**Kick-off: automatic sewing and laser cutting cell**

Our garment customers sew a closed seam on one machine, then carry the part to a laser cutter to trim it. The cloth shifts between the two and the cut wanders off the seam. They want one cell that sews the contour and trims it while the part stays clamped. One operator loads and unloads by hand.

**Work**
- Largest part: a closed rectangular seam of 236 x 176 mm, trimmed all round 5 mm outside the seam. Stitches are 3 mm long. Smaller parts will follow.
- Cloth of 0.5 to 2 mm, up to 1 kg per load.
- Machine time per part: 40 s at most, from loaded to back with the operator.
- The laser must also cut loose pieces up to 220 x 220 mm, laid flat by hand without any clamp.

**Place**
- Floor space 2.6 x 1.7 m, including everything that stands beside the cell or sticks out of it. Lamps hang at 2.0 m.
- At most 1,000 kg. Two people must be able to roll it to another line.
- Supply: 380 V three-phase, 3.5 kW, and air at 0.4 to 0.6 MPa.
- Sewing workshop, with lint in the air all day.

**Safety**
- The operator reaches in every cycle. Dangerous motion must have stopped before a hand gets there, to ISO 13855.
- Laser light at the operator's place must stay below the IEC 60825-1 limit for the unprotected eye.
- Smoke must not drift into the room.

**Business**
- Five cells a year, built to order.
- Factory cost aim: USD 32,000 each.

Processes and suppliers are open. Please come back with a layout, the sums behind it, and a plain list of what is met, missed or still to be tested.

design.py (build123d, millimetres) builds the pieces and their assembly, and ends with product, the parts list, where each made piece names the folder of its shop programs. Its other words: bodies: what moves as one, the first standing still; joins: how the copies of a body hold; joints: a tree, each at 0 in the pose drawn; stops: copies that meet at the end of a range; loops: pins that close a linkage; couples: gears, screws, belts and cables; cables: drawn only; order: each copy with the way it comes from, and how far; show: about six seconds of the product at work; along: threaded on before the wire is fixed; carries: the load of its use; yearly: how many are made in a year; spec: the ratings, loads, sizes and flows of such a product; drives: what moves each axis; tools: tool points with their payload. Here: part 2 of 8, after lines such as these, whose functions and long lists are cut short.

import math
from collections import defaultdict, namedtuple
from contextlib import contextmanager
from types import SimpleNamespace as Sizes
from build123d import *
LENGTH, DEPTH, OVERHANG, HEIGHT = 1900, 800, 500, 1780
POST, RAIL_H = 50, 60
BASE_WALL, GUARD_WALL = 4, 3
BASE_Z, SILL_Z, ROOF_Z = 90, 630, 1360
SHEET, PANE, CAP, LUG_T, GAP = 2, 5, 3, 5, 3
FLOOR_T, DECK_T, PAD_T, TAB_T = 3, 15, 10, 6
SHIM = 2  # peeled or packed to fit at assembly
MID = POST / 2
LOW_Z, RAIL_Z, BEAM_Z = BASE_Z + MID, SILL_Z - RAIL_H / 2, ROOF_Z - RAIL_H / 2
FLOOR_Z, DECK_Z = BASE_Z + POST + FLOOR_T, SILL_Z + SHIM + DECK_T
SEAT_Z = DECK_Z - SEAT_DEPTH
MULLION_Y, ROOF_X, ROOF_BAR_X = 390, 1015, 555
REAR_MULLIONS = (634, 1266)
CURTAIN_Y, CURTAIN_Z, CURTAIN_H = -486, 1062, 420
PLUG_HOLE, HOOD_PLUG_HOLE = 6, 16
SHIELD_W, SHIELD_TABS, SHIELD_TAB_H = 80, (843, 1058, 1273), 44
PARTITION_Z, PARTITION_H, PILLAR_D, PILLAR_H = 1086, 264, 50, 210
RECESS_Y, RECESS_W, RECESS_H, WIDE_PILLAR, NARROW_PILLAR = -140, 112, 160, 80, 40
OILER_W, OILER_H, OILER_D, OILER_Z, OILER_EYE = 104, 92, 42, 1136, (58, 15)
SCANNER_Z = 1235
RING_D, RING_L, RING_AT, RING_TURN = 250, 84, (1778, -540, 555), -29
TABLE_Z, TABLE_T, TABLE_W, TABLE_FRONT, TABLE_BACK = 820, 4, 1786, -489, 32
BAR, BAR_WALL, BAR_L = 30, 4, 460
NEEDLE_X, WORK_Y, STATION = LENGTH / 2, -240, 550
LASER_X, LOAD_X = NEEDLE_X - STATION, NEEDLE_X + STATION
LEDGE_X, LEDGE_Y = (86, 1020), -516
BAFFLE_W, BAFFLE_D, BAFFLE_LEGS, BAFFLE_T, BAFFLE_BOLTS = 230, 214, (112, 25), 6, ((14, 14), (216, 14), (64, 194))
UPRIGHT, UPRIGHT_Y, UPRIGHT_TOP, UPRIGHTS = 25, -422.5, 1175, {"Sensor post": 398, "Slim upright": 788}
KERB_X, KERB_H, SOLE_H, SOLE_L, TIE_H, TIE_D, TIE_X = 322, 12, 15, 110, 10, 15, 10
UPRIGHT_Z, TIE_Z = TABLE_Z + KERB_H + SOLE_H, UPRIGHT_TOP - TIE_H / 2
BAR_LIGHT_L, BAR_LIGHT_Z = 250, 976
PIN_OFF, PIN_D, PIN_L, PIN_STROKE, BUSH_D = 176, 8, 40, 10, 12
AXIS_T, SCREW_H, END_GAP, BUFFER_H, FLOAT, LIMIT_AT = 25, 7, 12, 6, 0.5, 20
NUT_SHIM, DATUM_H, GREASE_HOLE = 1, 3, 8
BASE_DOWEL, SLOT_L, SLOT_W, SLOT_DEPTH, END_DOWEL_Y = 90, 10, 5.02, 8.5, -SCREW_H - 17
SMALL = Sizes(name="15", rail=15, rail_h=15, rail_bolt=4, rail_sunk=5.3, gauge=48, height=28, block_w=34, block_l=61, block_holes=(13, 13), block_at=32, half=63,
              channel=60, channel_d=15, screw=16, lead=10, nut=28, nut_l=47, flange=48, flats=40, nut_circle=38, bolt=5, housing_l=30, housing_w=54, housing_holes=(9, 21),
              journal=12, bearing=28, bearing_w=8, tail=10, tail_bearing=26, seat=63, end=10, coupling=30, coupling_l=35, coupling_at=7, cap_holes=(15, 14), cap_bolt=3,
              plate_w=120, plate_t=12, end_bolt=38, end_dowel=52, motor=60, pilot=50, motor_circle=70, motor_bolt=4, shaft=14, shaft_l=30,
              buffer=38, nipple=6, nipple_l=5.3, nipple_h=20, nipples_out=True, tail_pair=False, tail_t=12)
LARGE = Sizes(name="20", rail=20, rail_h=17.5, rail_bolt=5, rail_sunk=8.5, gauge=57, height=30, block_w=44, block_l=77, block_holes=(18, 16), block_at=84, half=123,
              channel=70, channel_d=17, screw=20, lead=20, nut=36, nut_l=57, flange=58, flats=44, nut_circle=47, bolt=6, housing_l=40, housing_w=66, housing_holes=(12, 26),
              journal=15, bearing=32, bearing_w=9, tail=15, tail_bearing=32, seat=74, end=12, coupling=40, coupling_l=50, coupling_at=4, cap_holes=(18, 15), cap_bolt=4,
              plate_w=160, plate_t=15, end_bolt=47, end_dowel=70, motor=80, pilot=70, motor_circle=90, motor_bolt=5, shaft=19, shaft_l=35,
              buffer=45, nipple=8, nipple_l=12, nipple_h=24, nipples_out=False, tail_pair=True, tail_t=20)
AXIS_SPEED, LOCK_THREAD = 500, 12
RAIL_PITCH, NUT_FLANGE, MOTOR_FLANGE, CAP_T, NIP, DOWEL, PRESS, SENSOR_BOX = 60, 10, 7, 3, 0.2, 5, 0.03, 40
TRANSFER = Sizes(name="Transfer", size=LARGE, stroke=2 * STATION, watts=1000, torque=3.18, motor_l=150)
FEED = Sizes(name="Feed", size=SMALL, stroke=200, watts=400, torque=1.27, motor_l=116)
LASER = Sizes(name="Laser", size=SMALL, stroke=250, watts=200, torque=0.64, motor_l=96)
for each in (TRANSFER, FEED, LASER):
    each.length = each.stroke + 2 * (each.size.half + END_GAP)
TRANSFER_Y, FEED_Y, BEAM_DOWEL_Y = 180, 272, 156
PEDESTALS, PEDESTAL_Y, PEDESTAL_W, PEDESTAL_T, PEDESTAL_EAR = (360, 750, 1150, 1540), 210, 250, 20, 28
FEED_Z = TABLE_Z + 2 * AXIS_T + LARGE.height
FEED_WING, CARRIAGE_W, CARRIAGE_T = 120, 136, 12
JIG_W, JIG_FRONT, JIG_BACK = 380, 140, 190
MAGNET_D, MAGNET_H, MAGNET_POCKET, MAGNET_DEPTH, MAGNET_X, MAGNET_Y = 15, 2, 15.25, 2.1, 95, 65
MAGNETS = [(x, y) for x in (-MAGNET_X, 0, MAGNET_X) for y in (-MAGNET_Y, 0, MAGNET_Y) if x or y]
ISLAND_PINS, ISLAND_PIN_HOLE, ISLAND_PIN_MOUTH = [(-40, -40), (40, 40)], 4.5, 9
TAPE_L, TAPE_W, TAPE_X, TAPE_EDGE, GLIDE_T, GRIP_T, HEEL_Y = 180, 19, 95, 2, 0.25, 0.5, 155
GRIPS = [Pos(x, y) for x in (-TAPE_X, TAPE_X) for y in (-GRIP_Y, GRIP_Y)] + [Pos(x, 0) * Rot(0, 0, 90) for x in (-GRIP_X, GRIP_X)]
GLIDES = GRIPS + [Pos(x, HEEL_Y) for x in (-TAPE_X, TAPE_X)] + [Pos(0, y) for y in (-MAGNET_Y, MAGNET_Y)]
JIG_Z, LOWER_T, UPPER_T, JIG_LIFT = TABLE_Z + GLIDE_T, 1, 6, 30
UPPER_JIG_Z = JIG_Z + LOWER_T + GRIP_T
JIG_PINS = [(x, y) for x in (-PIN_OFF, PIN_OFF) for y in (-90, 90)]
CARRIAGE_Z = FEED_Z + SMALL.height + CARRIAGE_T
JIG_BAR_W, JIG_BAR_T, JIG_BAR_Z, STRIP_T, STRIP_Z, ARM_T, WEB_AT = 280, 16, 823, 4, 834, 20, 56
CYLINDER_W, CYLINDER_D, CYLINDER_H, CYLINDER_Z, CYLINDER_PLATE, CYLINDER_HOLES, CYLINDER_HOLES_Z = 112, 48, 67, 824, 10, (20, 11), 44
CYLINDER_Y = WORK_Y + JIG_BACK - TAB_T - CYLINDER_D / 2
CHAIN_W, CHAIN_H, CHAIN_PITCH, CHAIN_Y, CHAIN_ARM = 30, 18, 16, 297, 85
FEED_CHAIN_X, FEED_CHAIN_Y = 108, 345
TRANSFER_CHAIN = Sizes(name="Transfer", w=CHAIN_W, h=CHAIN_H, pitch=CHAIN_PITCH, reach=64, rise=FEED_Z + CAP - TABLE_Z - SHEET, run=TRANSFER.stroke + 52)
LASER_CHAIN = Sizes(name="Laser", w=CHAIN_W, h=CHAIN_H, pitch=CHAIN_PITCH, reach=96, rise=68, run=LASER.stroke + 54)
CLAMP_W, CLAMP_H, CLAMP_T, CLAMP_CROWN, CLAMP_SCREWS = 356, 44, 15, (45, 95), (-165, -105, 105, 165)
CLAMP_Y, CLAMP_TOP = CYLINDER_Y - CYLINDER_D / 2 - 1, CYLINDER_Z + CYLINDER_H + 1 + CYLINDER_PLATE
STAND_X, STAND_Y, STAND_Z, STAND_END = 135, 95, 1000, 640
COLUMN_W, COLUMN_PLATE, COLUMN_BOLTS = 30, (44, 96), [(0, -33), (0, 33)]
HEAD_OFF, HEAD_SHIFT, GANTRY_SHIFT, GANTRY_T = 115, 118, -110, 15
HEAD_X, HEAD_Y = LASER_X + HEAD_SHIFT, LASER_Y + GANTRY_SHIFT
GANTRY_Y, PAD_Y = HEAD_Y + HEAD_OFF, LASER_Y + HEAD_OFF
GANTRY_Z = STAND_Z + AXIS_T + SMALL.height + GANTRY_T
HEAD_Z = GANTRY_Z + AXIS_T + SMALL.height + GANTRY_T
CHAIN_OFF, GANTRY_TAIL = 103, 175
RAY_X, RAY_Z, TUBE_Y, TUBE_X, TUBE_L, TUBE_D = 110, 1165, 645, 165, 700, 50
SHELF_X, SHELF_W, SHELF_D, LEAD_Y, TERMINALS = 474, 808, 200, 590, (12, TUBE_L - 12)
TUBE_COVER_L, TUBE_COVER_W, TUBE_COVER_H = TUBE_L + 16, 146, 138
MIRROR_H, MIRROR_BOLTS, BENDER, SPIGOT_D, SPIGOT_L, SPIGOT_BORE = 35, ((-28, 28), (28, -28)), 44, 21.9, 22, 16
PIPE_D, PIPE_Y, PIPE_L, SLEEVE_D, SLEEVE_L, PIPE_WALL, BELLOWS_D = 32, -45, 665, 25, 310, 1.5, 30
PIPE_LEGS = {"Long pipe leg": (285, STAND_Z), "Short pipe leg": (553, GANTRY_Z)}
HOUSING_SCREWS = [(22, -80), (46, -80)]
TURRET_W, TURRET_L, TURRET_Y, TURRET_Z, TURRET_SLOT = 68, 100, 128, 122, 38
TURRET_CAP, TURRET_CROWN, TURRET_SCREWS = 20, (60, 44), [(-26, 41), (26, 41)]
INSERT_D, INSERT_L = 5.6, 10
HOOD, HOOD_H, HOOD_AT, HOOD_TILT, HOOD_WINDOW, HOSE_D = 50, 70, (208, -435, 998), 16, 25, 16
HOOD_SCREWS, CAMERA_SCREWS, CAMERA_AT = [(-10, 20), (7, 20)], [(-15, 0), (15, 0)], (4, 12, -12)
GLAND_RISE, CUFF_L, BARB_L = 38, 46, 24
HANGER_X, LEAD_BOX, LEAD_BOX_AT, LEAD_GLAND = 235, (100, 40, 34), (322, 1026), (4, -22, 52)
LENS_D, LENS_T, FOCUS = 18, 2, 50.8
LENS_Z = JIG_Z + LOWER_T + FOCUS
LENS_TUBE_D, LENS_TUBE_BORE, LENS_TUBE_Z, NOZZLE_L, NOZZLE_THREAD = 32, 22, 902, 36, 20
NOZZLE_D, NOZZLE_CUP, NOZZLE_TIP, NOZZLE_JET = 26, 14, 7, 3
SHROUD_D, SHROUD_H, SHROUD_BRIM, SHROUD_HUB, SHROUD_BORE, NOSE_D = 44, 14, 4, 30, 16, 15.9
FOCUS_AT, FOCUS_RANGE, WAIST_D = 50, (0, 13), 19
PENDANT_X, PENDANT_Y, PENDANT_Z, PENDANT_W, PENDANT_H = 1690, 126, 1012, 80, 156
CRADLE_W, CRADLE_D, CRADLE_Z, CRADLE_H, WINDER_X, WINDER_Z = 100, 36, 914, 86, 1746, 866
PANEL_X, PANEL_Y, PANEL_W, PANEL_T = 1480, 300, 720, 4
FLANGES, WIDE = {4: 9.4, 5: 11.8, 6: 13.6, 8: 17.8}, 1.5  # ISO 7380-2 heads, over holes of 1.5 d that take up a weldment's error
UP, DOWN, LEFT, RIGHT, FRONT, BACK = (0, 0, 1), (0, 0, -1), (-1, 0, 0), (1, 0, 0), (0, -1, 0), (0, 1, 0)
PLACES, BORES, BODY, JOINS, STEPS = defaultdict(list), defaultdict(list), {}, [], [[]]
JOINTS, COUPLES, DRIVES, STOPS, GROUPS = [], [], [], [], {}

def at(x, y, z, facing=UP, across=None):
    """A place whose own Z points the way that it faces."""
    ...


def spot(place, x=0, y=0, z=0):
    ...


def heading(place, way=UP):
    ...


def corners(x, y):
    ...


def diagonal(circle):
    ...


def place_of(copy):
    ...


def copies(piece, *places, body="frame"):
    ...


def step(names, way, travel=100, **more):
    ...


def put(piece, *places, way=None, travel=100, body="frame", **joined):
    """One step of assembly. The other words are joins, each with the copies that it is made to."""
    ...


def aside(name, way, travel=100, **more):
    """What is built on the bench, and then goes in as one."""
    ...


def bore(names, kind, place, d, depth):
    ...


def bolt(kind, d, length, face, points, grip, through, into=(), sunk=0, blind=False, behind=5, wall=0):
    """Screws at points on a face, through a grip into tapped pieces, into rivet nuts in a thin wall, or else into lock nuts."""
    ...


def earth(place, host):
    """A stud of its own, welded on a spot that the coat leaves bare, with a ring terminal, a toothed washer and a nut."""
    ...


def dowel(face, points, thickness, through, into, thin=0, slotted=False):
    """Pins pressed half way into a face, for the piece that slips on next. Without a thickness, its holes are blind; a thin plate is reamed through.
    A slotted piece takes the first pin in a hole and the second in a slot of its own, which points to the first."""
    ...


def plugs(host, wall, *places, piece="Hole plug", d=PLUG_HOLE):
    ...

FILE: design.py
def lay_axis(name, axis, base, carriage, carriage_place, thickness, way, shift=0):
    """A ball screw axis on its base. The base's origin is the middle of its top face, and its X points to the motor. All its screws take threadlocker."""
    s, place, on, turning = axis.size, place_of(base[0]), BODY[base[0]], f"{name} screw"
    motor_end, tail_end = place * at(axis.length / 2, 0, SCREW_H, RIGHT), place * at(-axis.length / 2, 0, SCREW_H, LEFT)
    to_motor, to_tail = heading(motor_end), heading(tail_end)
    count = (axis.length - 30) // RAIL_PITCH + 1
    stations = [(k - (count - 1) / 2) * RAIL_PITCH for k in range(count)]
    datums = [place * Pos(x, s.gauge - (s.rail + DOWEL) / 2) for x in stations[::2]]  # one rail is pressed against these pins, and the other is clocked from it
    for datum in datums:
        bore(base, "reamed", datum, DOWEL - PRESS, AXIS_T)
    put("Short dowel", *[datum * Pos(0, 0, DATUM_H - 12) for datum in datums], travel=20, body=on, press=base)
    for y in (-s.gauge, s.gauge):
        rail = put(f"{axis.name} rail", place * Pos(0, y), body=on)
        bolt("Cap", s.rail_bolt, 20, place * Pos(0, y, s.rail_h), [(x, 0) for x in stations], s.rail_h, rail, base, s.rail_sunk, blind=True)
    blocks = []
    for x in (s.block_at, -s.block_at):
        nipple = RIGHT if (x > 0) == s.nipples_out else LEFT
        blocks += put(f"Guide block {s.name}", *[place * at(shift + x, y, 0, UP, nipple) for y in (-s.gauge, s.gauge)], way=to_tail, travel=axis.length, body=name)
    nut_x = shift - s.half + NUT_FLANGE
    nut_face, seat = place * at(nut_x, 0, SCREW_H, LEFT), motor_end * Pos(0, 0, -s.seat)
    pin = place * Pos(axis.length / 2 - s.seat - s.bearing_w - 2, 8, -s.channel_d)  # it carries the screw's thrust into the base; the channel's flanks keep the housing square
    put("Short dowel", pin * Pos(0, 0, -6), travel=20, body=on, press=base)
    with aside(f"{name} spindle", UP):
        screw, nut = copies(f"{axis.name} screw", motor_end, body=turning), copies(f"{axis.name} nut", nut_face, body=name)
        step(screw + nut, UP)
        nut_housing = put(f"Nut housing {s.name}", nut_face, way=to_motor, travel=axis.length, body=name)
        bolt("Button", s.bolt, 20, nut_face * Pos(0, 0, NUT_FLANGE), diagonal(s.nut_circle), NUT_FLANGE, nut, nut_housing, blind=True)  # low heads leave the buffers room to give
        with aside(f"{name} support", to_motor):
            housing = put(f"Bearing housing {s.name}", seat, body=on)
            step(copies(f"Thrust pair outer {s.name}", seat, body=on) + copies(f"Thrust pair inner {s.name}", seat, body=turning), to_motor)
            cap = put(f"Bearing cap {s.name}", seat, body=on)
            bolt("Cap", s.cap_bolt, 4 + 2 * s.cap_bolt, seat * Pos(0, 0, CAP_T), corners(*s.cap_holes), CAP_T, cap, housing, blind=True)
        put(f"Lock nut {s.name}", seat, body=turning)
        coupling = put(f"Coupling {s.name}", motor_end * Pos(0, 0, -s.coupling_at), body=turning, clamp=screw)
        if s.tail_pair:  # a second back-to-back pair, preloaded by its lock nut, holds the long screw's tail square against whirling
            tail = tail_end * Pos(0, 0, 2 * s.bearing_w + FLOAT)
            step(copies(f"Thrust pair outer {s.name}", tail, body=on) + copies(f"Thrust pair inner {s.name}", tail, body=turning), to_tail)
            put(f"Lock nut {s.name}", tail, body=turning)
        else:
            tail = tail_end * Pos(0, 0, s.bearing_w + FLOAT)
            rings = step(copies(f"Tail bearing outer {s.name}", tail, body=on) + copies(f"Tail bearing inner {s.name}", tail, body=turning), to_tail)
            JOINS.append([rings[1], screw[0], "press"])
    bore(base, "reamed", pin, DOWEL - PRESS, AXIS_T - s.channel_d)
    bore(housing, "dowel", pin * at(0, 0, 0, DOWN), DOWEL, 7)
    foot = s.channel / 2 - 7
    bolt("Cap", 5, 45, seat * at(0, s.height - SCREW_H - 1, -s.bearing_w - 2, BACK), [(-foot, 0), (foot, 0)], s.height - 1 + s.channel_d, housing, base, sunk=s.channel_d - 9)
    sign, reach = round(Vector(way).dot(Vector(to_motor))), (axis.length - s.block_l) / 2 - s.block_at - BUFFER_H
    for piece, end, side, block, t in (("Tail plate", tail_end, -1, blocks[3], s.tail_t), ("Motor plate", motor_end, 1, blocks[0], s.plate_t)):
        plate, low = copies(f"{piece} {s.name}", end, body=on), END_DOWEL_Y
        dowel(end, [(-s.end_dowel, low), (s.end_dowel, low)], t, plate, base, slotted=True)
        for y in (-s.gauge, s.gauge) if s.nipples_out else ():  # room for the blocks' nipples, and a way for the grease gun
            bore(plate, "clear", end * Pos(y, s.nipple_h - SCREW_H, t), GREASE_HOLE, t)
        with aside(f"{name} {piece.lower()}", heading(end)):
            step(plate, UP)
            seats = [end * at(y, s.height - SCREW_H - 7, 0, DOWN) for y in (-s.buffer, s.buffer)]
            for buffer in seats:
                bore(plate, "tapped", buffer, 4, t)
            STOPS.append({"joint": name, "at": sign * (side * reach - shift), "between": [block, put("Buffer", *seats, body=on)[0]]})
        bolt("Cap", s.bolt, 5 * s.bolt, end * Pos(0, 0, t), [(-s.end_bolt, low + 8), (s.end_bolt, low + 8)], t, plate, base, sunk=t - s.plate_t, blind=True)
    flange = motor_end * Pos(0, 0, s.plate_t)
    motor = step(copies(f"{axis.name} motor", flange, body=on) + copies(f"{axis.name} rotor", flange, body=turning), to_motor, 60)
    JOINS.append([coupling[0], motor[1], "clamp"])
    bolt("Cap", s.motor_bolt, 16, flange * Pos(0, 0, MOTOR_FLANGE), diagonal(s.motor_circle), MOTOR_FLANGE, motor[:1], plate, behind=2 * axis.motor_l)
    for x in (LIMIT_AT - axis.length / 2, axis.length / 2 - LIMIT_AT - 32, axis.length / 2 - LIMIT_AT):  # a guide block trips a limit 2.5 past the stroke, 4 before its buffer
        face = place * Pos(x, -s.gauge - s.block_w / 2 - 8)
        bolt("Cap", 3, 10, face * Pos(0, 0, 8), [(0, 0)], 8, put("Proximity sensor", face, body=on), base, sunk=3, blind=True)
    face = place * Pos(SENSOR_BOX, -s.gauge - s.block_w / 2 - 8)
    bolt("Cap", 3, 16, face * Pos(0, 0, 14), [(-26, 0), (26, 0)], 14, put("Sensor box", face, body=on), base, sunk=4, blind=True)
    top = place * Pos(shift, 0, s.height + thickness)
    over_nut = place * Pos(nut_x + s.housing_l / 2, 0, s.height)
    put("Nut shim", *[over_nut * Pos(x, y, -NUT_SHIM) for x, y in corners(*s.housing_holes)], body=name)  # peeled to the gap that the nut leaves at the tail end
    plate = put(carriage, carriage_place, body=name)
    for block in blocks:
        bolt("Cap", s.rail_bolt, 12, place_of(block) * Pos(0, 0, s.height + thickness), corners(*s.block_holes), thickness, plate, [block],
              thickness - 12 + s.rail_bolt, blind=True)
    bolt("Cap", s.bolt, 16, over_nut * Pos(0, 0, thickness), corners(*s.housing_holes), thickness + NUT_SHIM, plate, nut_housing, thickness - 6, blind=True)
    thrust = round(2000 * math.pi * 0.9 * axis.torque / s.lead)
    JOINTS.extend([{"name": name, "type": "slide", "on": on, "moves": name, "at": spot(top), "axis": way, "range": [side * reach - sign * shift for side in (-1, 1)]},
                   {"name": turning, "type": "hinge", "on": on, "moves": turning, "at": spot(seat), "axis": way}])
    COUPLES.append({"follows": turning, "drive": name, "ratio": -360 / s.lead, "between": screw + nut, "unit": True})
    DRIVES.append({"joint": name, "by": motor, "rated": thrust, "peak": 3 * thrust, "speed": AXIS_SPEED})
    return plate


def lay_chain(piece, place, carrier, wall=0):
    bolt("Button", 4, 12, place * Pos(0, 0, 2), [(0, -7), (0, 7)], 2, put(piece, place, body=BODY[carrier[0]]), carrier, wall=wall)


def lay_feed_chain(piece, place, carrier):
    bolt("Countersunk", 3, 8, place * Pos(0, 0, 2), [(-5, 0), (5, 0)], 2, put(piece, place, body=BODY[carrier[0]]), carrier)


def lay_feed():
    """Transfer axis, feed axis and jig are built on the bench and pass through the sewing head's throat."""
    pedestals = copies("Pedestal", *[at(x - PEDESTAL_T / 2, PEDESTAL_Y, SEAT_Z, RIGHT) for x in PEDESTALS])
    for x, pedestal in zip(PEDESTALS, pedestals):
        dowel(at(x, PEDESTAL_Y, SEAT_Z), [(0, TRANSFER_Y - PEDESTAL_Y)], 0, [pedestal], ["Deck-1"])  # under the beam's middle
    step(pedestals, UP, 500)
    ear = (PEDESTAL_W + PEDESTAL_EAR) / 2 + 2
    bolt("Cap", 8, 25, at(0, PEDESTAL_Y, SEAT_Z + 14), [(x, y) for x in PEDESTALS for y in (-ear, ear)], 14, pedestals, ["Deck-1"])
    chain_x = NEEDLE_X + FEED_CHAIN_X + CHAIN_ARM
    with aside("chain tray", RIGHT, path=[[0, 0, 20], [1700, 0, 0]]):
        tray = put("Chain tray", at(PEDESTALS[0], CHAIN_Y, TABLE_Z))
        lay_chain("Transfer chain run", at(chain_x + TRANSFER_CHAIN.reach - STATION - 40, CHAIN_Y, TABLE_Z + SHEET), tray, SHEET)
    bolt("Button", 4, 10, at(0, CHAIN_Y + 27, TABLE_Z + SHEET), [(x, 0) for x in PEDESTALS], SHEET, tray, pedestals, blind=True)
    with aside("feed", RIGHT, 1700):
        beam = put("Transfer base", at(NEEDLE_X, TRANSFER_Y, TABLE_Z + AXIS_T))
        saddle = lay_axis("transfer", TRANSFER, beam, "Feed base", at(NEEDLE_X, FEED_Y, FEED_Z, UP, BACK), AXIS_T, RIGHT)
        carriage = lay_axis("feed", FEED, saddle, "Feed carriage", at(NEEDLE_X, FEED_Y, CARRIAGE_Z), CARRIAGE_T, BACK)
        lay_jig(carriage)
        face = at(NEEDLE_X - FEED_WING - CAP, FEED_Y, FEED_Z - AXIS_T / 2, LEFT)
        cheek = put("Feed cheek", at(NEEDLE_X - FEED_WING - CAP, FEED_Y, FEED_Z, RIGHT), way=LEFT, body="transfer")  # keeps the laser's soot off the feed's rails
        bolt("Button", 4, 10, face, [(-18, 0), (FEED_Y - TRANSFER_Y, 0)], CAP, cheek, saddle, blind=True)
        x = NEEDLE_X + FEED_CHAIN_X
        arm = put("Chain arm", at(x, CHAIN_Y, FEED_Z), way=RIGHT, body="transfer")
        bolt("Countersunk", 3, 8, at(x, CHAIN_Y, FEED_Z + CAP), [(0, -117), (0, -12), (0, 8)], CAP, arm, saddle, blind=True)
        lay_chain("Transfer chain loop", at(chain_x, CHAIN_Y, FEED_Z + CAP), arm, CAP)
        lay_feed_chain("Feed chain run", at(x, FEED_CHAIN_Y, FEED_Z + CAP, UP, FRONT), arm)
        tab = put("Chain tab", at(NEEDLE_X, FEED_Y + WEB_AT, CARRIAGE_Z), body="feed")
        bolt("Button", 4, 10, place_of(tab[0]) * Pos(0, 0, CAP), [(22, 0), (48, 0)], CAP, tab, carriage)
        lay_feed_chain("Feed chain loop", at(x, FEED_Y + WEB_AT, CARRIAGE_Z + CAP, UP, FRONT), tab)
    for x, pedestal in list(zip(PEDESTALS, pedestals))[::2]:
        dowel(at(x, BEAM_DOWEL_Y, TABLE_Z), [(0, 0)], AXIS_T - LARGE.channel_d, beam, [pedestal])
    bolt("Cap", 6, 30, at(0, TRANSFER_Y, TABLE_Z + AXIS_T), [(x, y) for x in PEDESTALS for y in (-83, 83)], AXIS_T, beam, pedestals, sunk=7, blind=True)


def lay_pendant():
    """The sewing head's pendant in its cradle, and the bobbin winder below it, on a stand beyond the jig's way."""
    stand = put("Pendant stand", at(WINDER_X, PENDANT_Y, DECK_Z), way=RIGHT, travel=300)
    bolt("Cap", 6, 16, at(WINDER_X, PENDANT_Y - 30, DECK_Z + TAB_T), [(-50, 0), (50, 0)], TAB_T, stand, ["Deck-1"])
    face = at(PENDANT_X, PENDANT_Y - CAP, PENDANT_Z, FRONT)
    cradle = put("Pendant cradle", at(PENDANT_X, PENDANT_Y, CRADLE_Z), way=FRONT)
    pendant = step(copies("Sewing pendant", face) + copies("Pendant glass", face), FRONT)
    JOINS.append([*pendant[::-1], "glue"])
    bolt("Button", 4, 16, face * at(0, 0, -TAB_T - CAP, DOWN), [(x, y) for x in (-28, 28) for y in (26, 62)], TAB_T + CAP, stand + cradle, pendant[:1], blind=True)
    face = at(WINDER_X, PENDANT_Y, WINDER_Z, FRONT)
    winder = put("Bobbin winder", face, travel=40)
    bolt("Button", 4, 8, face * Pos(0, 0, 3), [(-60, 14), (60, 14)], 3, winder, stand)


def lay_jig(carriage):
    level, bar_y = FEED_Z + SMALL.height, WORK_Y + JIG_BACK
    arms, flanks = [], []
    for side, way in ((-1, LEFT), (1, RIGHT)):
        x = NEEDLE_X + side * (CARRIAGE_W + ARM_T) / 2
        arms += put("Jig arm", at(x - ARM_T / 2, FEED_Y, FEED_Z, RIGHT), way=way, body="feed")
        bolt("Cap", 5, 25, at(x + side * ARM_T / 2, FEED_Y, level + CARRIAGE_T / 2, way, BACK), [(-56, 0), (-32, 0), (0, 0)], ARM_T, arms[-1:], carriage, sunk=5.5, blind=True)
        flanks.append(at(x + side * ARM_T / 2, bar_y + JIG_BAR_T / 2, FEED_Z, way))
    bar = put("Jig bar", at(NEEDLE_X, bar_y + JIG_BAR_T, JIG_BAR_Z, FRONT), body="feed")
    for arm, flank in zip(arms, flanks):
        bolt("Cap", 5, 25, flank, [(0, -22), (0, 18)], ARM_T, [arm], bar, sunk=5.5, blind=True)
    web = put("Arm web", at(NEEDLE_X, bar_y, CARRIAGE_Z), body="feed")  # takes the stitch feed's sideways thrust off the arms
    for y, under in ((bar_y + JIG_BAR_T / 2, bar), (FEED_Y - WEB_AT, carriage)):
        bolt("Button", 4, 10, at(NEEDLE_X, y, CARRIAGE_Z + CAP), [(-48, 0), (0, 0), (48, 0)], CAP, web, under, blind=under == bar)
    with aside("lower jig", FRONT):
        lower = put("Lower jig", at(NEEDLE_X, WORK_Y, JIG_Z), body="feed")
        bore(lower, "reamed", at(NEEDLE_X + PIN_OFF, WORK_Y, JIG_Z + LOWER_T), PIN_D, LOWER_T)
        put("Jig pin", *[at(NEEDLE_X + x, WORK_Y + y, JIG_Z + LOWER_T) for x, y in JIG_PINS + ISLAND_PINS], body="feed", weld=lower)
        put("Glide strip", *[at(NEEDLE_X, WORK_Y, TABLE_Z) * tape for tape in GLIDES], way=DOWN, body="feed", glue=lower)
    face = at(NEEDLE_X, bar_y - LOWER_T, STRIP_Z, FRONT)
    strip, points = put("Clamp strip", face, travel=60, body="feed"), [(x, 0) for x in range(-120, 121, 60)]
    for x, y in points:  # wide holes: the strip is tightened with the jig lying on the table
        bore(lower, "clear", face * Pos(x, y), WIDE * 4, LOWER_T)
    bolt("Countersunk", 4, 16, face * Pos(0, 0, STRIP_T), points, STRIP_T + LOWER_T, strip, bar)
    place = at(NEEDLE_X, CYLINDER_Y, CYLINDER_Z)  # it stands between the arms' noses, plate uppermost, and pulls the clamp down
    face = place * at(0, -CYLINDER_D / 2, CYLINDER_HOLES_Z, FRONT)
    pad = put("Cylinder pad", face * Pos(0, 0, -CYLINDER_D - TAB_T), body="feed")
    cylinder, piston = step(copies("Jig cylinder", place, body="feed") + copies("Jig piston", place, body="jig lift"), FRONT, path=[[0, 0, 8], [0, -100, 0]])
    bolt("Cap", 6, 60, face, corners(*CYLINDER_HOLES), CYLINDER_D + TAB_T, [cylinder] + pad, bar, sunk=6.5)
    with aside("upper jig", FRONT, path=[[0, 0, 12], [0, -100, 0]]):
        upper = put("Upper jig", at(NEEDLE_X, WORK_Y, UPPER_JIG_Z), body="jig lift")
        clamp = put("Jig clamp", at(NEEDLE_X, CLAMP_Y, UPPER_JIG_Z + UPPER_T, FRONT), way=UP, body="jig lift")
        bolt("Countersunk", 4, 16, at(NEEDLE_X, CLAMP_Y - CLAMP_T / 2, UPPER_JIG_Z, DOWN), [(x, 0) for x in CLAMP_SCREWS], UPPER_T, upper, clamp, blind=True)
        put("Grip strip", *[place_of(upper[0]) * Pos(0, 0, -GRIP_T) * tape for tape in GRIPS], way=DOWN, body="jig lift", glue=upper)
    bolt("Cap", 5, 25, at(NEEDLE_X, CLAMP_Y - CLAMP_T, CLAMP_TOP - CYLINDER_PLATE / 2, FRONT), [(-26, 0), (0, 0), (26, 0)], CLAMP_T, clamp, [piston], blind=True)
    lay_island(lower)
    JOINTS.append({"name": "jig lift", "type": "slide", "on": "feed", "moves": "jig lift", "at": spot(place), "axis": UP, "range": [0, JIG_LIFT], "after": {"transfer": STATION}})
    DRIVES.append({"joint": "jig lift", "by": [cylinder, piston], "rated": 241, "peak": 362, "speed": 100})  # on its rod side, at 0.4 and 0.6 MPa


def lay_island(lower):
    """The upper island clamps the cloth inside the seam. Magnets draw it onto the lower one, so that no bridge stands in the way of needle, foot or beam.
    The operator sets it on its two pins after the cloth, and peels it off by a finger hole to take the part out."""
    place = at(NEEDLE_X, WORK_Y, JIG_Z + LOWER_T)
    with aside("upper island", UP, 20):
        island = put("Upper island", place, body="feed")
        magnets = put("Jig magnet", *[place * at(x, y, MAGNET_DEPTH, DOWN) for x, y in MAGNETS], travel=20, body="feed", glue=island)  # with epoxy, just inside its underside
    for x, y in MAGNETS:
        bore(island, "counterbore", place * at(x, y, 0, DOWN), MAGNET_POCKET, MAGNET_DEPTH)
    for x, y in ISLAND_PINS:
        bore(island, "clear", place * at(x, y, 0, DOWN), ISLAND_PIN_HOLE, UPPER_T)
        bore(island, "countersink", place * at(x, y, 0, DOWN), ISLAND_PIN_MOUTH, (ISLAND_PIN_MOUTH - ISLAND_PIN_HOLE) / 2)
    JOINS.extend([magnet, *lower, "magnet"] for magnet in magnets)


def lay_mirror(place, carrier, sleeve=False):
    """An enclosed beam bender on two posts. Its spigots point along its X and Y, and its adjusters lie outside."""
    body, height = BODY[carrier[0]], RAY_Z - MIRROR_H - GANTRY_Z
    posts = put("Mirror post", *[place * Pos(x, y, -height) for x, y in MIRROR_BOLTS], body=body)
    with aside(f"{body} bender", FRONT if sleeve else UP, 200):
        mount = copies("Mirror mount", place, body=body)
        step(mount + copies("Mirror", place, body=body), UP)
        if sleeve:
            put("Beam sleeve", place * at(0, BENDER / 2, MIRROR_H, BACK), body=body, glue=mount)
            put("Bellows cuff", place * at(BENDER / 2, 0, MIRROR_H, RIGHT), body=body, clamp=mount)
    for point, post in zip(MIRROR_BOLTS, posts):
        bolt("Cap", 6, 80, place * Pos(0, 0, 8), [point], height + 8, mount + [post], carrier)


def lay_beam(shelf, ledge, gantry):
    """The beam is shut in from tube to nozzle: a sleeve telescopes in a fixed pipe along Y, and a bellows follows the head along X."""
    lay_mirror(at(RAY_X, TUBE_Y, RAY_Z - MIRROR_H, UP, FRONT), shelf)
    with aside("beam pipe", FRONT, path=[[0, -25, 0], [0, 0, 300]]):
        guide = put("Beam pipe", at(RAY_X, PIPE_Y, RAY_Z, BACK))
        legs = [put(piece, at(RAY_X, y, z), way=BACK, travel=400, weld=guide) for piece, (y, z) in PIPE_LEGS.items()]
    for leg, under in zip(legs, (ledge, shelf)):
        bolt("Flange", 4, 12, place_of(leg[0]) * Pos(0, 18, CAP), [(-23, 0), (23, 0)], CAP, leg, under)
    lay_mirror(at(RAY_X, HEAD_Y, RAY_Z - MIRROR_H), gantry, sleeve=True)


def lay_laser_base(place, carrier):
    base = copies("Laser base", place, body=BODY[carrier[0]])
    dowel(place * Pos(0, 0, -AXIS_T), [(BASE_DOWEL, 0), (-BASE_DOWEL, 0)], AXIS_T - SMALL.channel_d, base, carrier, thin=GANTRY_T, slotted=True)
    step(base, UP)
    bolt("Cap", 5, 12, place * Pos(0, 0, -SMALL.channel_d), [(x, y) for x in (-160, 0, 160) for y in (-20, 20)], AXIS_T - SMALL.channel_d, base, carrier, sunk=5.5)
    return base

def lay_laser():
    """A welded stand carries the tube and the Y axis; the X axis reaches over the table from the Y carriage."""
    under_beam = STAND_Z - PAD_T - RAIL_H - SHIM
    with aside("column", UP, 400):
        column = put("Short stand post", at(STAND_X, STAND_Y, DECK_Z + PAD_T))
        ends = [put("Column plate", at(STAND_X, STAND_Y, z), way=way, weld=column) for z, way in ((DECK_Z, DOWN), (under_beam - PAD_T, UP))]
    bolt("Flange", 6, 20, at(STAND_X, STAND_Y, DECK_Z + PAD_T), COLUMN_BOLTS, PAD_T, ends[0], ["Deck-1"])
    put("Shim washer", *[at(STAND_X + x, STAND_Y + y, under_beam) for x, y in COLUMN_BOLTS])
    with aside("laser stand", UP, 600):
        feet = put("Stand foot", at(STAND_X, TUBE_Y, DECK_Z))
        post = put("Tall stand post", at(STAND_X, TUBE_Y, DECK_Z + PAD_T), weld=feet)
        beam = put("Stand beam", at(STAND_X, TUBE_Y - MID, STAND_Z - PAD_T - RAIL_H / 2, FRONT), weld=post)
        bearer = put("Shelf bearer", at(STAND_X - MID, TUBE_Y, GANTRY_Z - TAB_T - MID, RIGHT), way=UP, weld=post)
        post = put("Tall stand post", at(STAND_END, TUBE_Y, DECK_Z + PAD_T), way=DOWN, weld=bearer)
        feet += put("Stand foot", at(STAND_END, TUBE_Y, DECK_Z), way=DOWN, weld=post)
        pad = put("Stand pad", at(STAND_X, PAD_Y, STAND_Z - PAD_T, UP, BACK), weld=beam)  # faced after welding
        ledge = put("Chain pad", at(STAND_X, PAD_Y, STAND_Z - PAD_T), weld=beam + pad)
        shelf = put("Tube shelf", at(SHELF_X, TUBE_Y, GANTRY_Z - TAB_T), weld=bearer)
    for foot in feet:
        dowel(place_of(foot), [(-42, 0)], PAD_T, [foot], ["Deck-1"])
        bolt("Cap", 8, 25, place_of(foot) * Pos(0, 0, PAD_T), corners(42, 42), PAD_T, [foot], ["Deck-1"])
    bolt("Cap", 6, 30, at(STAND_X, STAND_Y, under_beam - PAD_T, DOWN), COLUMN_BOLTS, PAD_T + SHIM, ends[1], beam, wall=BASE_WALL)
    lead = LASER_CHAIN.reach - LASER.stroke / 2 - 40
    base = lay_laser_base(at(STAND_X, PAD_Y, STAND_Z + AXIS_T, UP, BACK), pad)
    lay_chain("Laser chain run", at(STAND_X + CHAIN_OFF, PAD_Y + GANTRY_TAIL + lead, STAND_Z, UP, BACK), ledge)
    gantry = lay_axis("laser y", LASER, base, "Gantry plate", at(STAND_X, GANTRY_Y, GANTRY_Z), GANTRY_T, BACK, GANTRY_SHIFT)
    lay_chain("Laser chain loop", at(STAND_X + CHAIN_OFF, GANTRY_Y + GANTRY_TAIL, GANTRY_Z, UP, BACK), gantry)
    base = lay_laser_base(at(LASER_X, GANTRY_Y, GANTRY_Z + AXIS_T, UP, LEFT), gantry)
    lay_chain("Laser chain run", at(LASER_X + lead, GANTRY_Y + CHAIN_OFF, GANTRY_Z), gantry)
    carrier = lay_axis("laser x", LASER, base, "Head plate", at(HEAD_X, GANTRY_Y, HEAD_Z), GANTRY_T, RIGHT, -HEAD_SHIFT)
    lay_chain("Laser chain loop", at(HEAD_X, GANTRY_Y + CHAIN_OFF, HEAD_Z), carrier)
    lay_head(carrier)
    place = at(RAY_X, GANTRY_Y, GANTRY_Z)
    top = place * Pos(0, TURRET_Y, TURRET_Z)
    with aside("gantry housing", UP, 200):  # over the X motor and the beam pipe's sliding joint
        housing = put("Gantry housing", place, body="laser y")
        inserts = put("Threaded insert", *[top * Pos(x, y, -INSERT_L) for x, y in TURRET_SCREWS], travel=20, body="laser y", press=housing)
    bolt("Flange", 4, 12, place * Pos(0, 0, LUG_T), HOUSING_SCREWS, LUG_T, housing, gantry)
    lay_beam(shelf, ledge, gantry)
    cap = put("Housing cap", top, body="laser y")
    for point, insert in zip(TURRET_SCREWS, inserts):
        bolt("Cap", 4, 12, top * Pos(0, 0, TURRET_CAP), [point], TURRET_CAP, cap, [insert], sunk=TURRET_CAP - LUG_T, blind=True)
    put("Shelf grommet", *[at(TUBE_X + x, LEAD_Y, GANTRY_Z) for x in TERMINALS], snap=shelf)
    put("Hose grommet", *[at(TUBE_X + x, TUBE_Y - 52, GANTRY_Z) for x in (65, TUBE_L - 65)], snap=shelf)
    earth(at(330, TUBE_Y + 65, GANTRY_Z - TAB_T, DOWN, FRONT), shelf[0])
    seats = [at(TUBE_X + TUBE_L / 2 + x, TUBE_Y, GANTRY_Z) for x in (-200, 200)]
    saddles = put("Tube saddle", *seats)
    for seat, saddle in zip(seats, saddles):
        bolt("Cap", 5, 12, seat * Pos(0, 0, 6), [(0, -50), (0, 50)], 6, [saddle], shelf)
    with aside("tube", UP):
        tube = put("Laser tube", at(TUBE_X, TUBE_Y, RAY_Z, RIGHT), way=UP, clamp=saddles)
        put("Water hose clip", *[at(TUBE_X + x, TUBE_Y - 52, RAY_Z - 45) for x in (65, TUBE_L - 65)], way=DOWN, clamp=tube)  # the hose lies between clip and barb
        put("Terminal boot", *[at(TUBE_X + x, TUBE_Y - 14, RAY_Z, FRONT) for x in TERMINALS], glue=tube)  # filled with silicone
    for seat, saddle in zip(seats, saddles):
        place = seat * Pos(0, 0, RAY_Z - GANTRY_Z)
        bolt("Cap", 4, 16, place * Pos(0, 0, 7), [(0, -36), (0, 36)], 8, put("Tube strap", place), [saddle], blind=True)
    place = at(TUBE_X + TUBE_L / 2, TUBE_Y, GANTRY_Z)
    with aside("tube cover", UP, 200):
        cover = put("Tube cover", place)
        put("Tube cover front", place * at(-TUBE_COVER_L / 2, 0, 0, LEFT), weld=cover)
        put("Tube cover end", place * at(TUBE_COVER_L / 2, 0, 0, RIGHT), weld=cover)
        earth(at(330, TUBE_Y + TUBE_COVER_W / 2 + SHEET, 1150, BACK, RIGHT), cover[0])
    bolt("Button", 4, 8, place_of(cover[0]) * Pos(0, 0, SHEET), corners(260, 89), SHEET, cover, shelf)


def lay_head(plate):
    """The cutting head: mirror, lens tube, sliding barrel, lens and nozzle."""
    body, top = "laser x", at(HEAD_X, HEAD_Y, HEAD_Z)
    lens = at(HEAD_X, HEAD_Y, LENS_Z)
    with aside("lens tube", UP, 350):
        put("Nozzle", lens, body="focus")
        put("Lens", lens, body="focus")
        barrel = put("Focus barrel", lens * Pos(0, 0, LENS_T), body="focus")
        tube = put("Lens tube", at(HEAD_X, HEAD_Y, LENS_TUBE_Z), body=body)
    shroud = step(copies("Nozzle shroud", lens * Pos(0, 0, -NOZZLE_L), body="focus"), DOWN, path=[[0, 0, -SHROUD_H - 0.5], [0, -80, 0]])
    hub = place_of(shroud[0]) * at(0, 0, (SHROUD_H + SHROUD_BRIM) / 2, LEFT)
    bore(shroud, "tapped", hub * Pos(0, 0, SHROUD_HUB / 2), 5, 8)
    put("Set screw M5x8", hub * Pos(0, 0, NOSE_D / 2 + 8), travel=20, body="focus")
    mirror = put("Head mirror", top, body=body)
    put("Bellows cuff", at(HEAD_X - 19, HEAD_Y, RAY_Z, LEFT), body=body, clamp=mirror)
    bolt("Cap", 4, 16, top * Pos(0, 25, 5), [(-13, 0), (13, 0)], 5, mirror, plate)
    for way in (FRONT, LEFT):
        side = top * at(0, 0, -GANTRY_T / 2, way)
        bore(plate, "tapped", side * Pos(0, 0, 24), 5, 12)
        put("Set screw M5x8", side * Pos(0, 0, LENS_TUBE_D / 2 + 8), travel=20, body=body)
    side = at(HEAD_X, HEAD_Y, LENS_Z + LENS_T + FOCUS_AT, FRONT)
    bore(tube, "tapped", side * Pos(0, 0, LENS_TUBE_D / 2), 4, 8)
    port = at(HEAD_X - NOZZLE_D / 2, HEAD_Y, LENS_Z - 8, LEFT)
    bore(["Nozzle-1"], "tapped", port, 5, 8)
    put("Air fitting", port, body="focus")
    screw = put("Focus screw", side * Pos(0, 0, WAIST_D / 2), body=body)  # its tip, in the barrel's waist, seats both lands and keeps the lens from dropping
    JOINTS.append({"name": "focus", "type": "slide", "on": body, "moves": "focus", "at": spot(side), "axis": UP, "range": FOCUS_RANGE, "holds_by": screw + barrel})
    STOPS.extend({"joint": "focus", "at": end, "between": barrel + screw} for end in FOCUS_RANGE)


def lay_guard():
    """The guard is one weldment, lowered over the machine and screwed to the sills."""
    front_y, rear_y = MID - OVERHANG, DEPTH - MID
    with aside("guard", UP, 800):
        beams = put("Middle beam", at(POST, MID, BEAM_Z, RIGHT), way=UP)
        cross = put("Rear roof beam", at(ROOF_X - MID, POST, BEAM_Z, BACK), weld=beams)
        beams += put("Rear beam", at(POST, rear_y, BEAM_Z, RIGHT), way=BACK, weld=cross)
        cross = put("Front roof beam", at(ROOF_X - MID, 0, BEAM_Z, FRONT), weld=beams[:1]) + put("Roof bar", at(ROOF_BAR_X, 0, ROOF_Z - BAR / 2, FRONT), weld=beams[:1])
        front = put("Front beam", at(POST, front_y, BEAM_Z, RIGHT), way=FRONT, weld=cross)
        put("Tube cap", at(ROOF_X, front_y, BEAM_Z, RIGHT), weld=front)
        for side, x, way, posts in (("Left", MID, LEFT, ("Corner post", "Guard post", "Guard post")), ("Right", LENGTH - MID, RIGHT, ("Wing post", "Side post", "Rear post"))):
            beam = put(f"{side} beam", at(x, CAP - OVERHANG, BEAM_Z, BACK), way=way, weld=beams + (front if way == LEFT else []))
            put("Tube cap", at(x, CAP - OVERHANG, BEAM_Z, FRONT), weld=beam)
            put("Tube cap", at(x, DEPTH - CAP, BEAM_Z, BACK), weld=beam)
            for piece, y, tab in zip(posts, (front_y, MID, rear_y), (45, 45, -45)):
                put("Guard tab", at(x - 10 * way[0], y + tab, SILL_Z), way=DOWN, weld=put(piece, at(x, y, SILL_Z), way=DOWN, weld=beam))
        put("Hinge post", at(MID, MULLION_Y + MID, SILL_Z), way=DOWN, weld=["Left beam-1"])
        for x in REAR_MULLIONS:
            put("Guard tab", at(x + 45, rear_y, SILL_Z, UP, BACK), way=DOWN, weld=put("Guard post", at(x, rear_y, SILL_Z), way=DOWN, weld=beams[1:]))
    for k, under in enumerate(["Left sill-1"] * 3 + ["Right sill-1"] * 3 + ["Rear top rail-1"] * 2, 1):
        bolt("Flange", 6, 20, place_of(f"Guard tab-{k}") * Pos(0, 0, TAB_T), [(0, 0)], TAB_T, [f"Guard tab-{k}"], [under], wall=BASE_WALL)
    earth(at(LENGTH - MID, POST, 700, BACK), "Side post-1")
    for k, post in enumerate(("Corner post-1", "Wing post-1", "Corner post-1"), 1):
        put("Shim washer", place_of(f"Table tab-{k}") * Pos(0, -24, LUG_T), way=FRONT)
        bolt("Flange", 6, 20, place_of(f"Table tab-{k}") * at(0, -24, 0, DOWN), [(0, 0)], LUG_T + SHIM, [f"Table tab-{k}"], [post], wall=GUARD_WALL)
    for piece, x, way, post in (("Curtain emitter", POST, RIGHT, "Corner post-1"), ("Curtain receiver", LENGTH - POST, LEFT, "Wing post-1")):
        place = at(x, CURTAIN_Y, CURTAIN_Z, way)
        bolt("Button", 4, 12, place * Pos(0, 0, 3), [(0, -CURTAIN_H / 2 - 10), (0, CURTAIN_H / 2 + 10)], 3, put(piece, place, way=FRONT), [post], wall=GUARD_WALL)
    plugs("Wing post-1", GUARD_WALL, *[at(LENGTH - 15, -OVERHANG, CURTAIN_Z + k * CURTAIN_H / 2, FRONT) for k in (-1, 0, 1)])
    plugs("Left beam-1", GUARD_WALL, at(0, 104, ROOF_Z - 15, LEFT))
    shield = put("Curtain shield", at(0, -OVERHANG, SHIELD_TABS[1], FRONT))
    bolt("Button", 5, 20, at(MID, -OVERHANG - CAP, 0, FRONT), [(0, z) for z in SHIELD_TABS], CAP, shield, ["Corner post-1"], wall=GUARD_WALL)
    lay_partition()
    place = at(MID, -OVERHANG, SILL_Z, FRONT)
    box = copies("Button box", place)
    step(box + copies("Button base", place) + copies("Corner stop", place), FRONT)
    bolt("Button", 4, 16, place * Pos(-10, 0, 5), [(0, 16), (0, 32)], 5, box, ["Corner post-1"], wall=GUARD_WALL)
    x, y, z = RING_AT
    bracket = put("Fan bracket", at(LENGTH - MID, -OVERHANG, z + RING_D / 2 + 3), way=FRONT)
    bolt("Button", 5, 20, place_of(bracket[0]) * at(0, -TAB_T, -24, FRONT), [(-10, 0), (10, 0)], TAB_T, bracket, ["Wing post-1"], wall=GUARD_WALL)
    place = at(x, y, z) * Rot(0, 0, RING_TURN) * at(0, 0, 0, FRONT)
    ring, motor = copies("Fan ring", place), copies("Fan motor", place)
    fittings = copies("Fan lever", place) + copies("Fan foot", place)
    step(ring + motor + fittings + copies("Fan impeller", place, body="fan"), FRONT, 300)
    bolt("Button", 5, 12, at(x, y, z + RING_D / 2 + 3 + TAB_T) * Rot(0, 0, RING_TURN), [(0, -18), (0, 18)], TAB_T, bracket, ring, blind=True)
    JOINTS.append({"name": "fan", "type": "hinge", "on": "frame", "moves": "fan", "at": RING_AT, "axis": heading(place)})
    DRIVES.append({"joint": "fan", "by": motor + ["Fan impeller-1"], "rated": 0.02, "peak": 0.03, "speed": 1400 * 6})


def lay_partition():
    """Two pillars and a lintel hang from the roof beam. The thread's oiler sits in their recess, and behind them a scanner watches the open top of the loading station."""
    with aside("partition", RIGHT, 200):
        back, pillars = put("Partition", at(ROOF_X, RECESS_Y, PARTITION_Z, RIGHT)), []
        for kind, y in (("Wide", RECESS_W + WIDE_PILLAR), ("Narrow", -RECESS_W - NARROW_PILLAR)):
            pillars += put(f"{kind} pillar", at(ROOF_X - PILLAR_D / 2, RECESS_Y + y / 2, PARTITION_Z + SHEET), way=LEFT, weld=back)
        put("Pillar sole", at(ROOF_X, RECESS_Y, PARTITION_Z), way=DOWN, weld=pillars)
        put("Lintel", at(ROOF_X, RECESS_Y, PARTITION_Z + RECESS_H), way=LEFT, weld=pillars)
        oiler = put("Thread oiler", at(ROOF_X, RECESS_Y, OILER_Z, LEFT))
        bolt("Button", 4, 10, at(ROOF_X + PANEL_T, RECESS_Y, OILER_Z, RIGHT), [(-30, 20), (30, 20)], PANEL_T, back, oiler, blind=True)
    bolt("Button", 5, 20, at(ROOF_X + PANEL_T, RECESS_Y + 24, BEAM_Z, RIGHT), [(-80, 0), (80, 0)], PANEL_T, back, ["Front roof beam-1"], wall=GUARD_WALL)
    place = at(ROOF_X + PANEL_T, RECESS_Y, SCANNER_Z, RIGHT)
    bolt("Button", 4, 8, place * Pos(0, 0, 3), [(-44, 36), (44, 36)], 3, put("Area scanner", place), back)


def lay_uprights():
    """On the table's ledge: a stack of baffles that traps stray light, and a kerb with two uprights, whose feet let the jig's rim pass under them."""
    corner = at(LEDGE_X[0], LEDGE_Y + 1, TABLE_Z)
    stack = put("Baffle plate", corner, way=FRONT)
    for k in (1, 3):
        put("Baffle spacer", *[corner * Pos(x, y, k * BAFFLE_T) for x, y in BAFFLE_BOLTS], travel=20)
        stack += put("Baffle plate", corner * Pos(0, 0, (k + 1) * BAFFLE_T), way=FRONT)
    top, grip = corner * Pos(0, 0, 5 * BAFFLE_T), 5 * BAFFLE_T + TABLE_T
    bolt("Cap", 5, 45, top * Pos(0, 0, SHEET), BAFFLE_BOLTS[:2], grip + SHEET, put("Spark guard", top, way=FRONT) + stack + ["Table-1"])
    bolt("Cap", 5, 45, top, BAFFLE_BOLTS[2:], grip, stack + ["Table-1"])
    kerb_y = LEDGE_Y + 1 + UPRIGHT / 2
    kerb = put("Kerb", at(KERB_X, kerb_y, TABLE_Z + KERB_H / 2, RIGHT), way=UP)
    bolt("Button", 5, 12, at(0, kerb_y, TABLE_Z - TABLE_T, DOWN), [(x, 0) for x in range(KERB_X + 40, ROOF_X, 155)], TABLE_T, ["Table-1"], kerb)
    for piece, x in UPRIGHTS.items():
        with aside(piece.lower(), FRONT, 150):
            sole = put("Upright foot", at(x, LEDGE_Y + 1, UPRIGHT_Z - SOLE_H / 2, BACK), way=UP)
            post = put(piece, at(x, UPRIGHT_Y, UPRIGHT_Z))
            face = at(x - UPRIGHT / 2, UPRIGHT_Y, UPRIGHT_Z, LEFT)
            cheek = put("Foot cheek", face)
            for points, into in (([(-8, -SOLE_H / 2), (18, -SOLE_H / 2)], sole), ([(0, 11), (0, 31)], post)):
                bolt("Button", 4, 10, face * Pos(0, 0, CAP), points, CAP, cheek, into, blind=True)
        bolt("Cap", 5, 25, at(x, kerb_y, UPRIGHT_Z), [(-5, -5), (5, 5)], SOLE_H, sole, kerb)
    place = at(UPRIGHTS["Slim upright"] + 6, UPRIGHT_Y + UPRIGHT / 2, UPRIGHT_Z + 21, BACK)
    bolt("Cap", 3, 16, place * Pos(0, 0, 11), [(0, -12.5), (0, 12.5)], 11, put("Jig sensor", place, travel=30), ["Slim upright-1"], blind=True)


def lay_camera():
    """A rail ties the uprights to the corner post. The tilted hood holds the camera that checks jig and cloth before the laser fires."""
    back, post = UPRIGHT_Y + UPRIGHT / 2, ["Sensor post-1"]
    face = at(0, UPRIGHT_Y - UPRIGHT / 2, TIE_Z, FRONT)
    rail = put("Tie rail", at(TIE_X, UPRIGHT_Y - (UPRIGHT + TIE_D) / 2, TIE_Z, RIGHT), way=UP, travel=40)
    for piece, x in UPRIGHTS.items():
        bolt("Cap", 5, 25, face * Pos(0, 0, TIE_D), [(x, 0)], TIE_D, rail, [f"{piece}-1"], blind=True)
    bolt("Cap", 4, 35, at(MID, UPRIGHT_Y - UPRIGHT / 2, TIE_Z, BACK), [(0, 0)], TIE_D, rail, ["Corner post-1"], wall=GUARD_WALL)
    hood, (x, z) = at(*HOOD_AT) * Rot(0, HOOD_TILT, 0), LEAD_BOX_AT
    with aside("camera arm", BACK, path=[[0, 4, 0], [-40, 0, 0], [0, 0, -30], [0, -200, 0]]):
        with aside("hood weldment", UP):
            shell = put("Hood shell", hood * Pos(0, 0, -HOOD_H / 2))
            lid = put("Hood lid", hood * Pos(0, 0, HOOD_H / 2), weld=shell)
            spigot = put("Hood spigot", hood * Pos(0, 0, HOOD_H / 2 + CAP), weld=lid)
        put("Hose cuff", place_of(spigot[0]) * Pos(0, 0, 6), clamp=spigot)
        plugs(shell[0], CAP, hood * at(6, -HOOD / 2, 12, FRONT), piece="Hood plug", d=HOOD_PLUG_HOLE)
        bore(shell, "clear", hood * at(7, HOOD / 2, -17, BACK), HOOD_WINDOW, CAP)
        bolt("Cap", 3, 10, hood * Pos(0, 0, HOOD_H / 2 + CAP), CAMERA_SCREWS, CAP, lid, put("Jig camera", hood, way=heading(hood, DOWN)), blind=True)
        bracket = put("Hood bracket", at(0, back + TAB_T, 0, FRONT), way=BACK)
        bolt("Button", 4, 10, hood * at(0, HOOD / 2 + TAB_T, 0, BACK), HOOD_SCREWS, TAB_T, bracket, shell)
        box = put("Lead box", at(x, back, z, FRONT))
        bolt("Button", 4, 12, at(x, back + TAB_T, z, BACK), [(-36, 0), (36, 0)], TAB_T, bracket, box, blind=True)
    bolt("Button", 4, 16, at(UPRIGHTS["Sensor post"], back + TAB_T, z, BACK), [(0, -10), (0, 10)], TAB_T, bracket, post, blind=True)
    put("Hanger spacer", at(HANGER_X, back, TIE_Z, FRONT), way=UP, travel=30)
    bolt("Cap", 5, 45, face * Pos(0, 0, TIE_D), [(HANGER_X, 0)], TIE_D + UPRIGHT, rail, bracket)
    gland = place_of(box[0]) * Pos(*LEAD_GLAND) * Rot(0, 0, GLAND_RISE) * at(0, 0, 0, RIGHT)
    put("Hose band", gland * Pos(0, 0, 72), way=FRONT)
    put("Hose band", place_of(spigot[0]) * Pos(0, 0, 6 + CUFF_L), travel=20)
    place = at(UPRIGHTS["Sensor post"] + UPRIGHT / 2, UPRIGHT_Y - 5, BAR_LIGHT_Z, RIGHT)
    bolt("Cap", 3, 16, place * Pos(0, 0, 10), [(0, side * (BAR_LIGHT_L / 2 - 45)) for side in (-1, 1)], 10, put("Bar light", place, travel=30), post, sunk=4, blind=True)
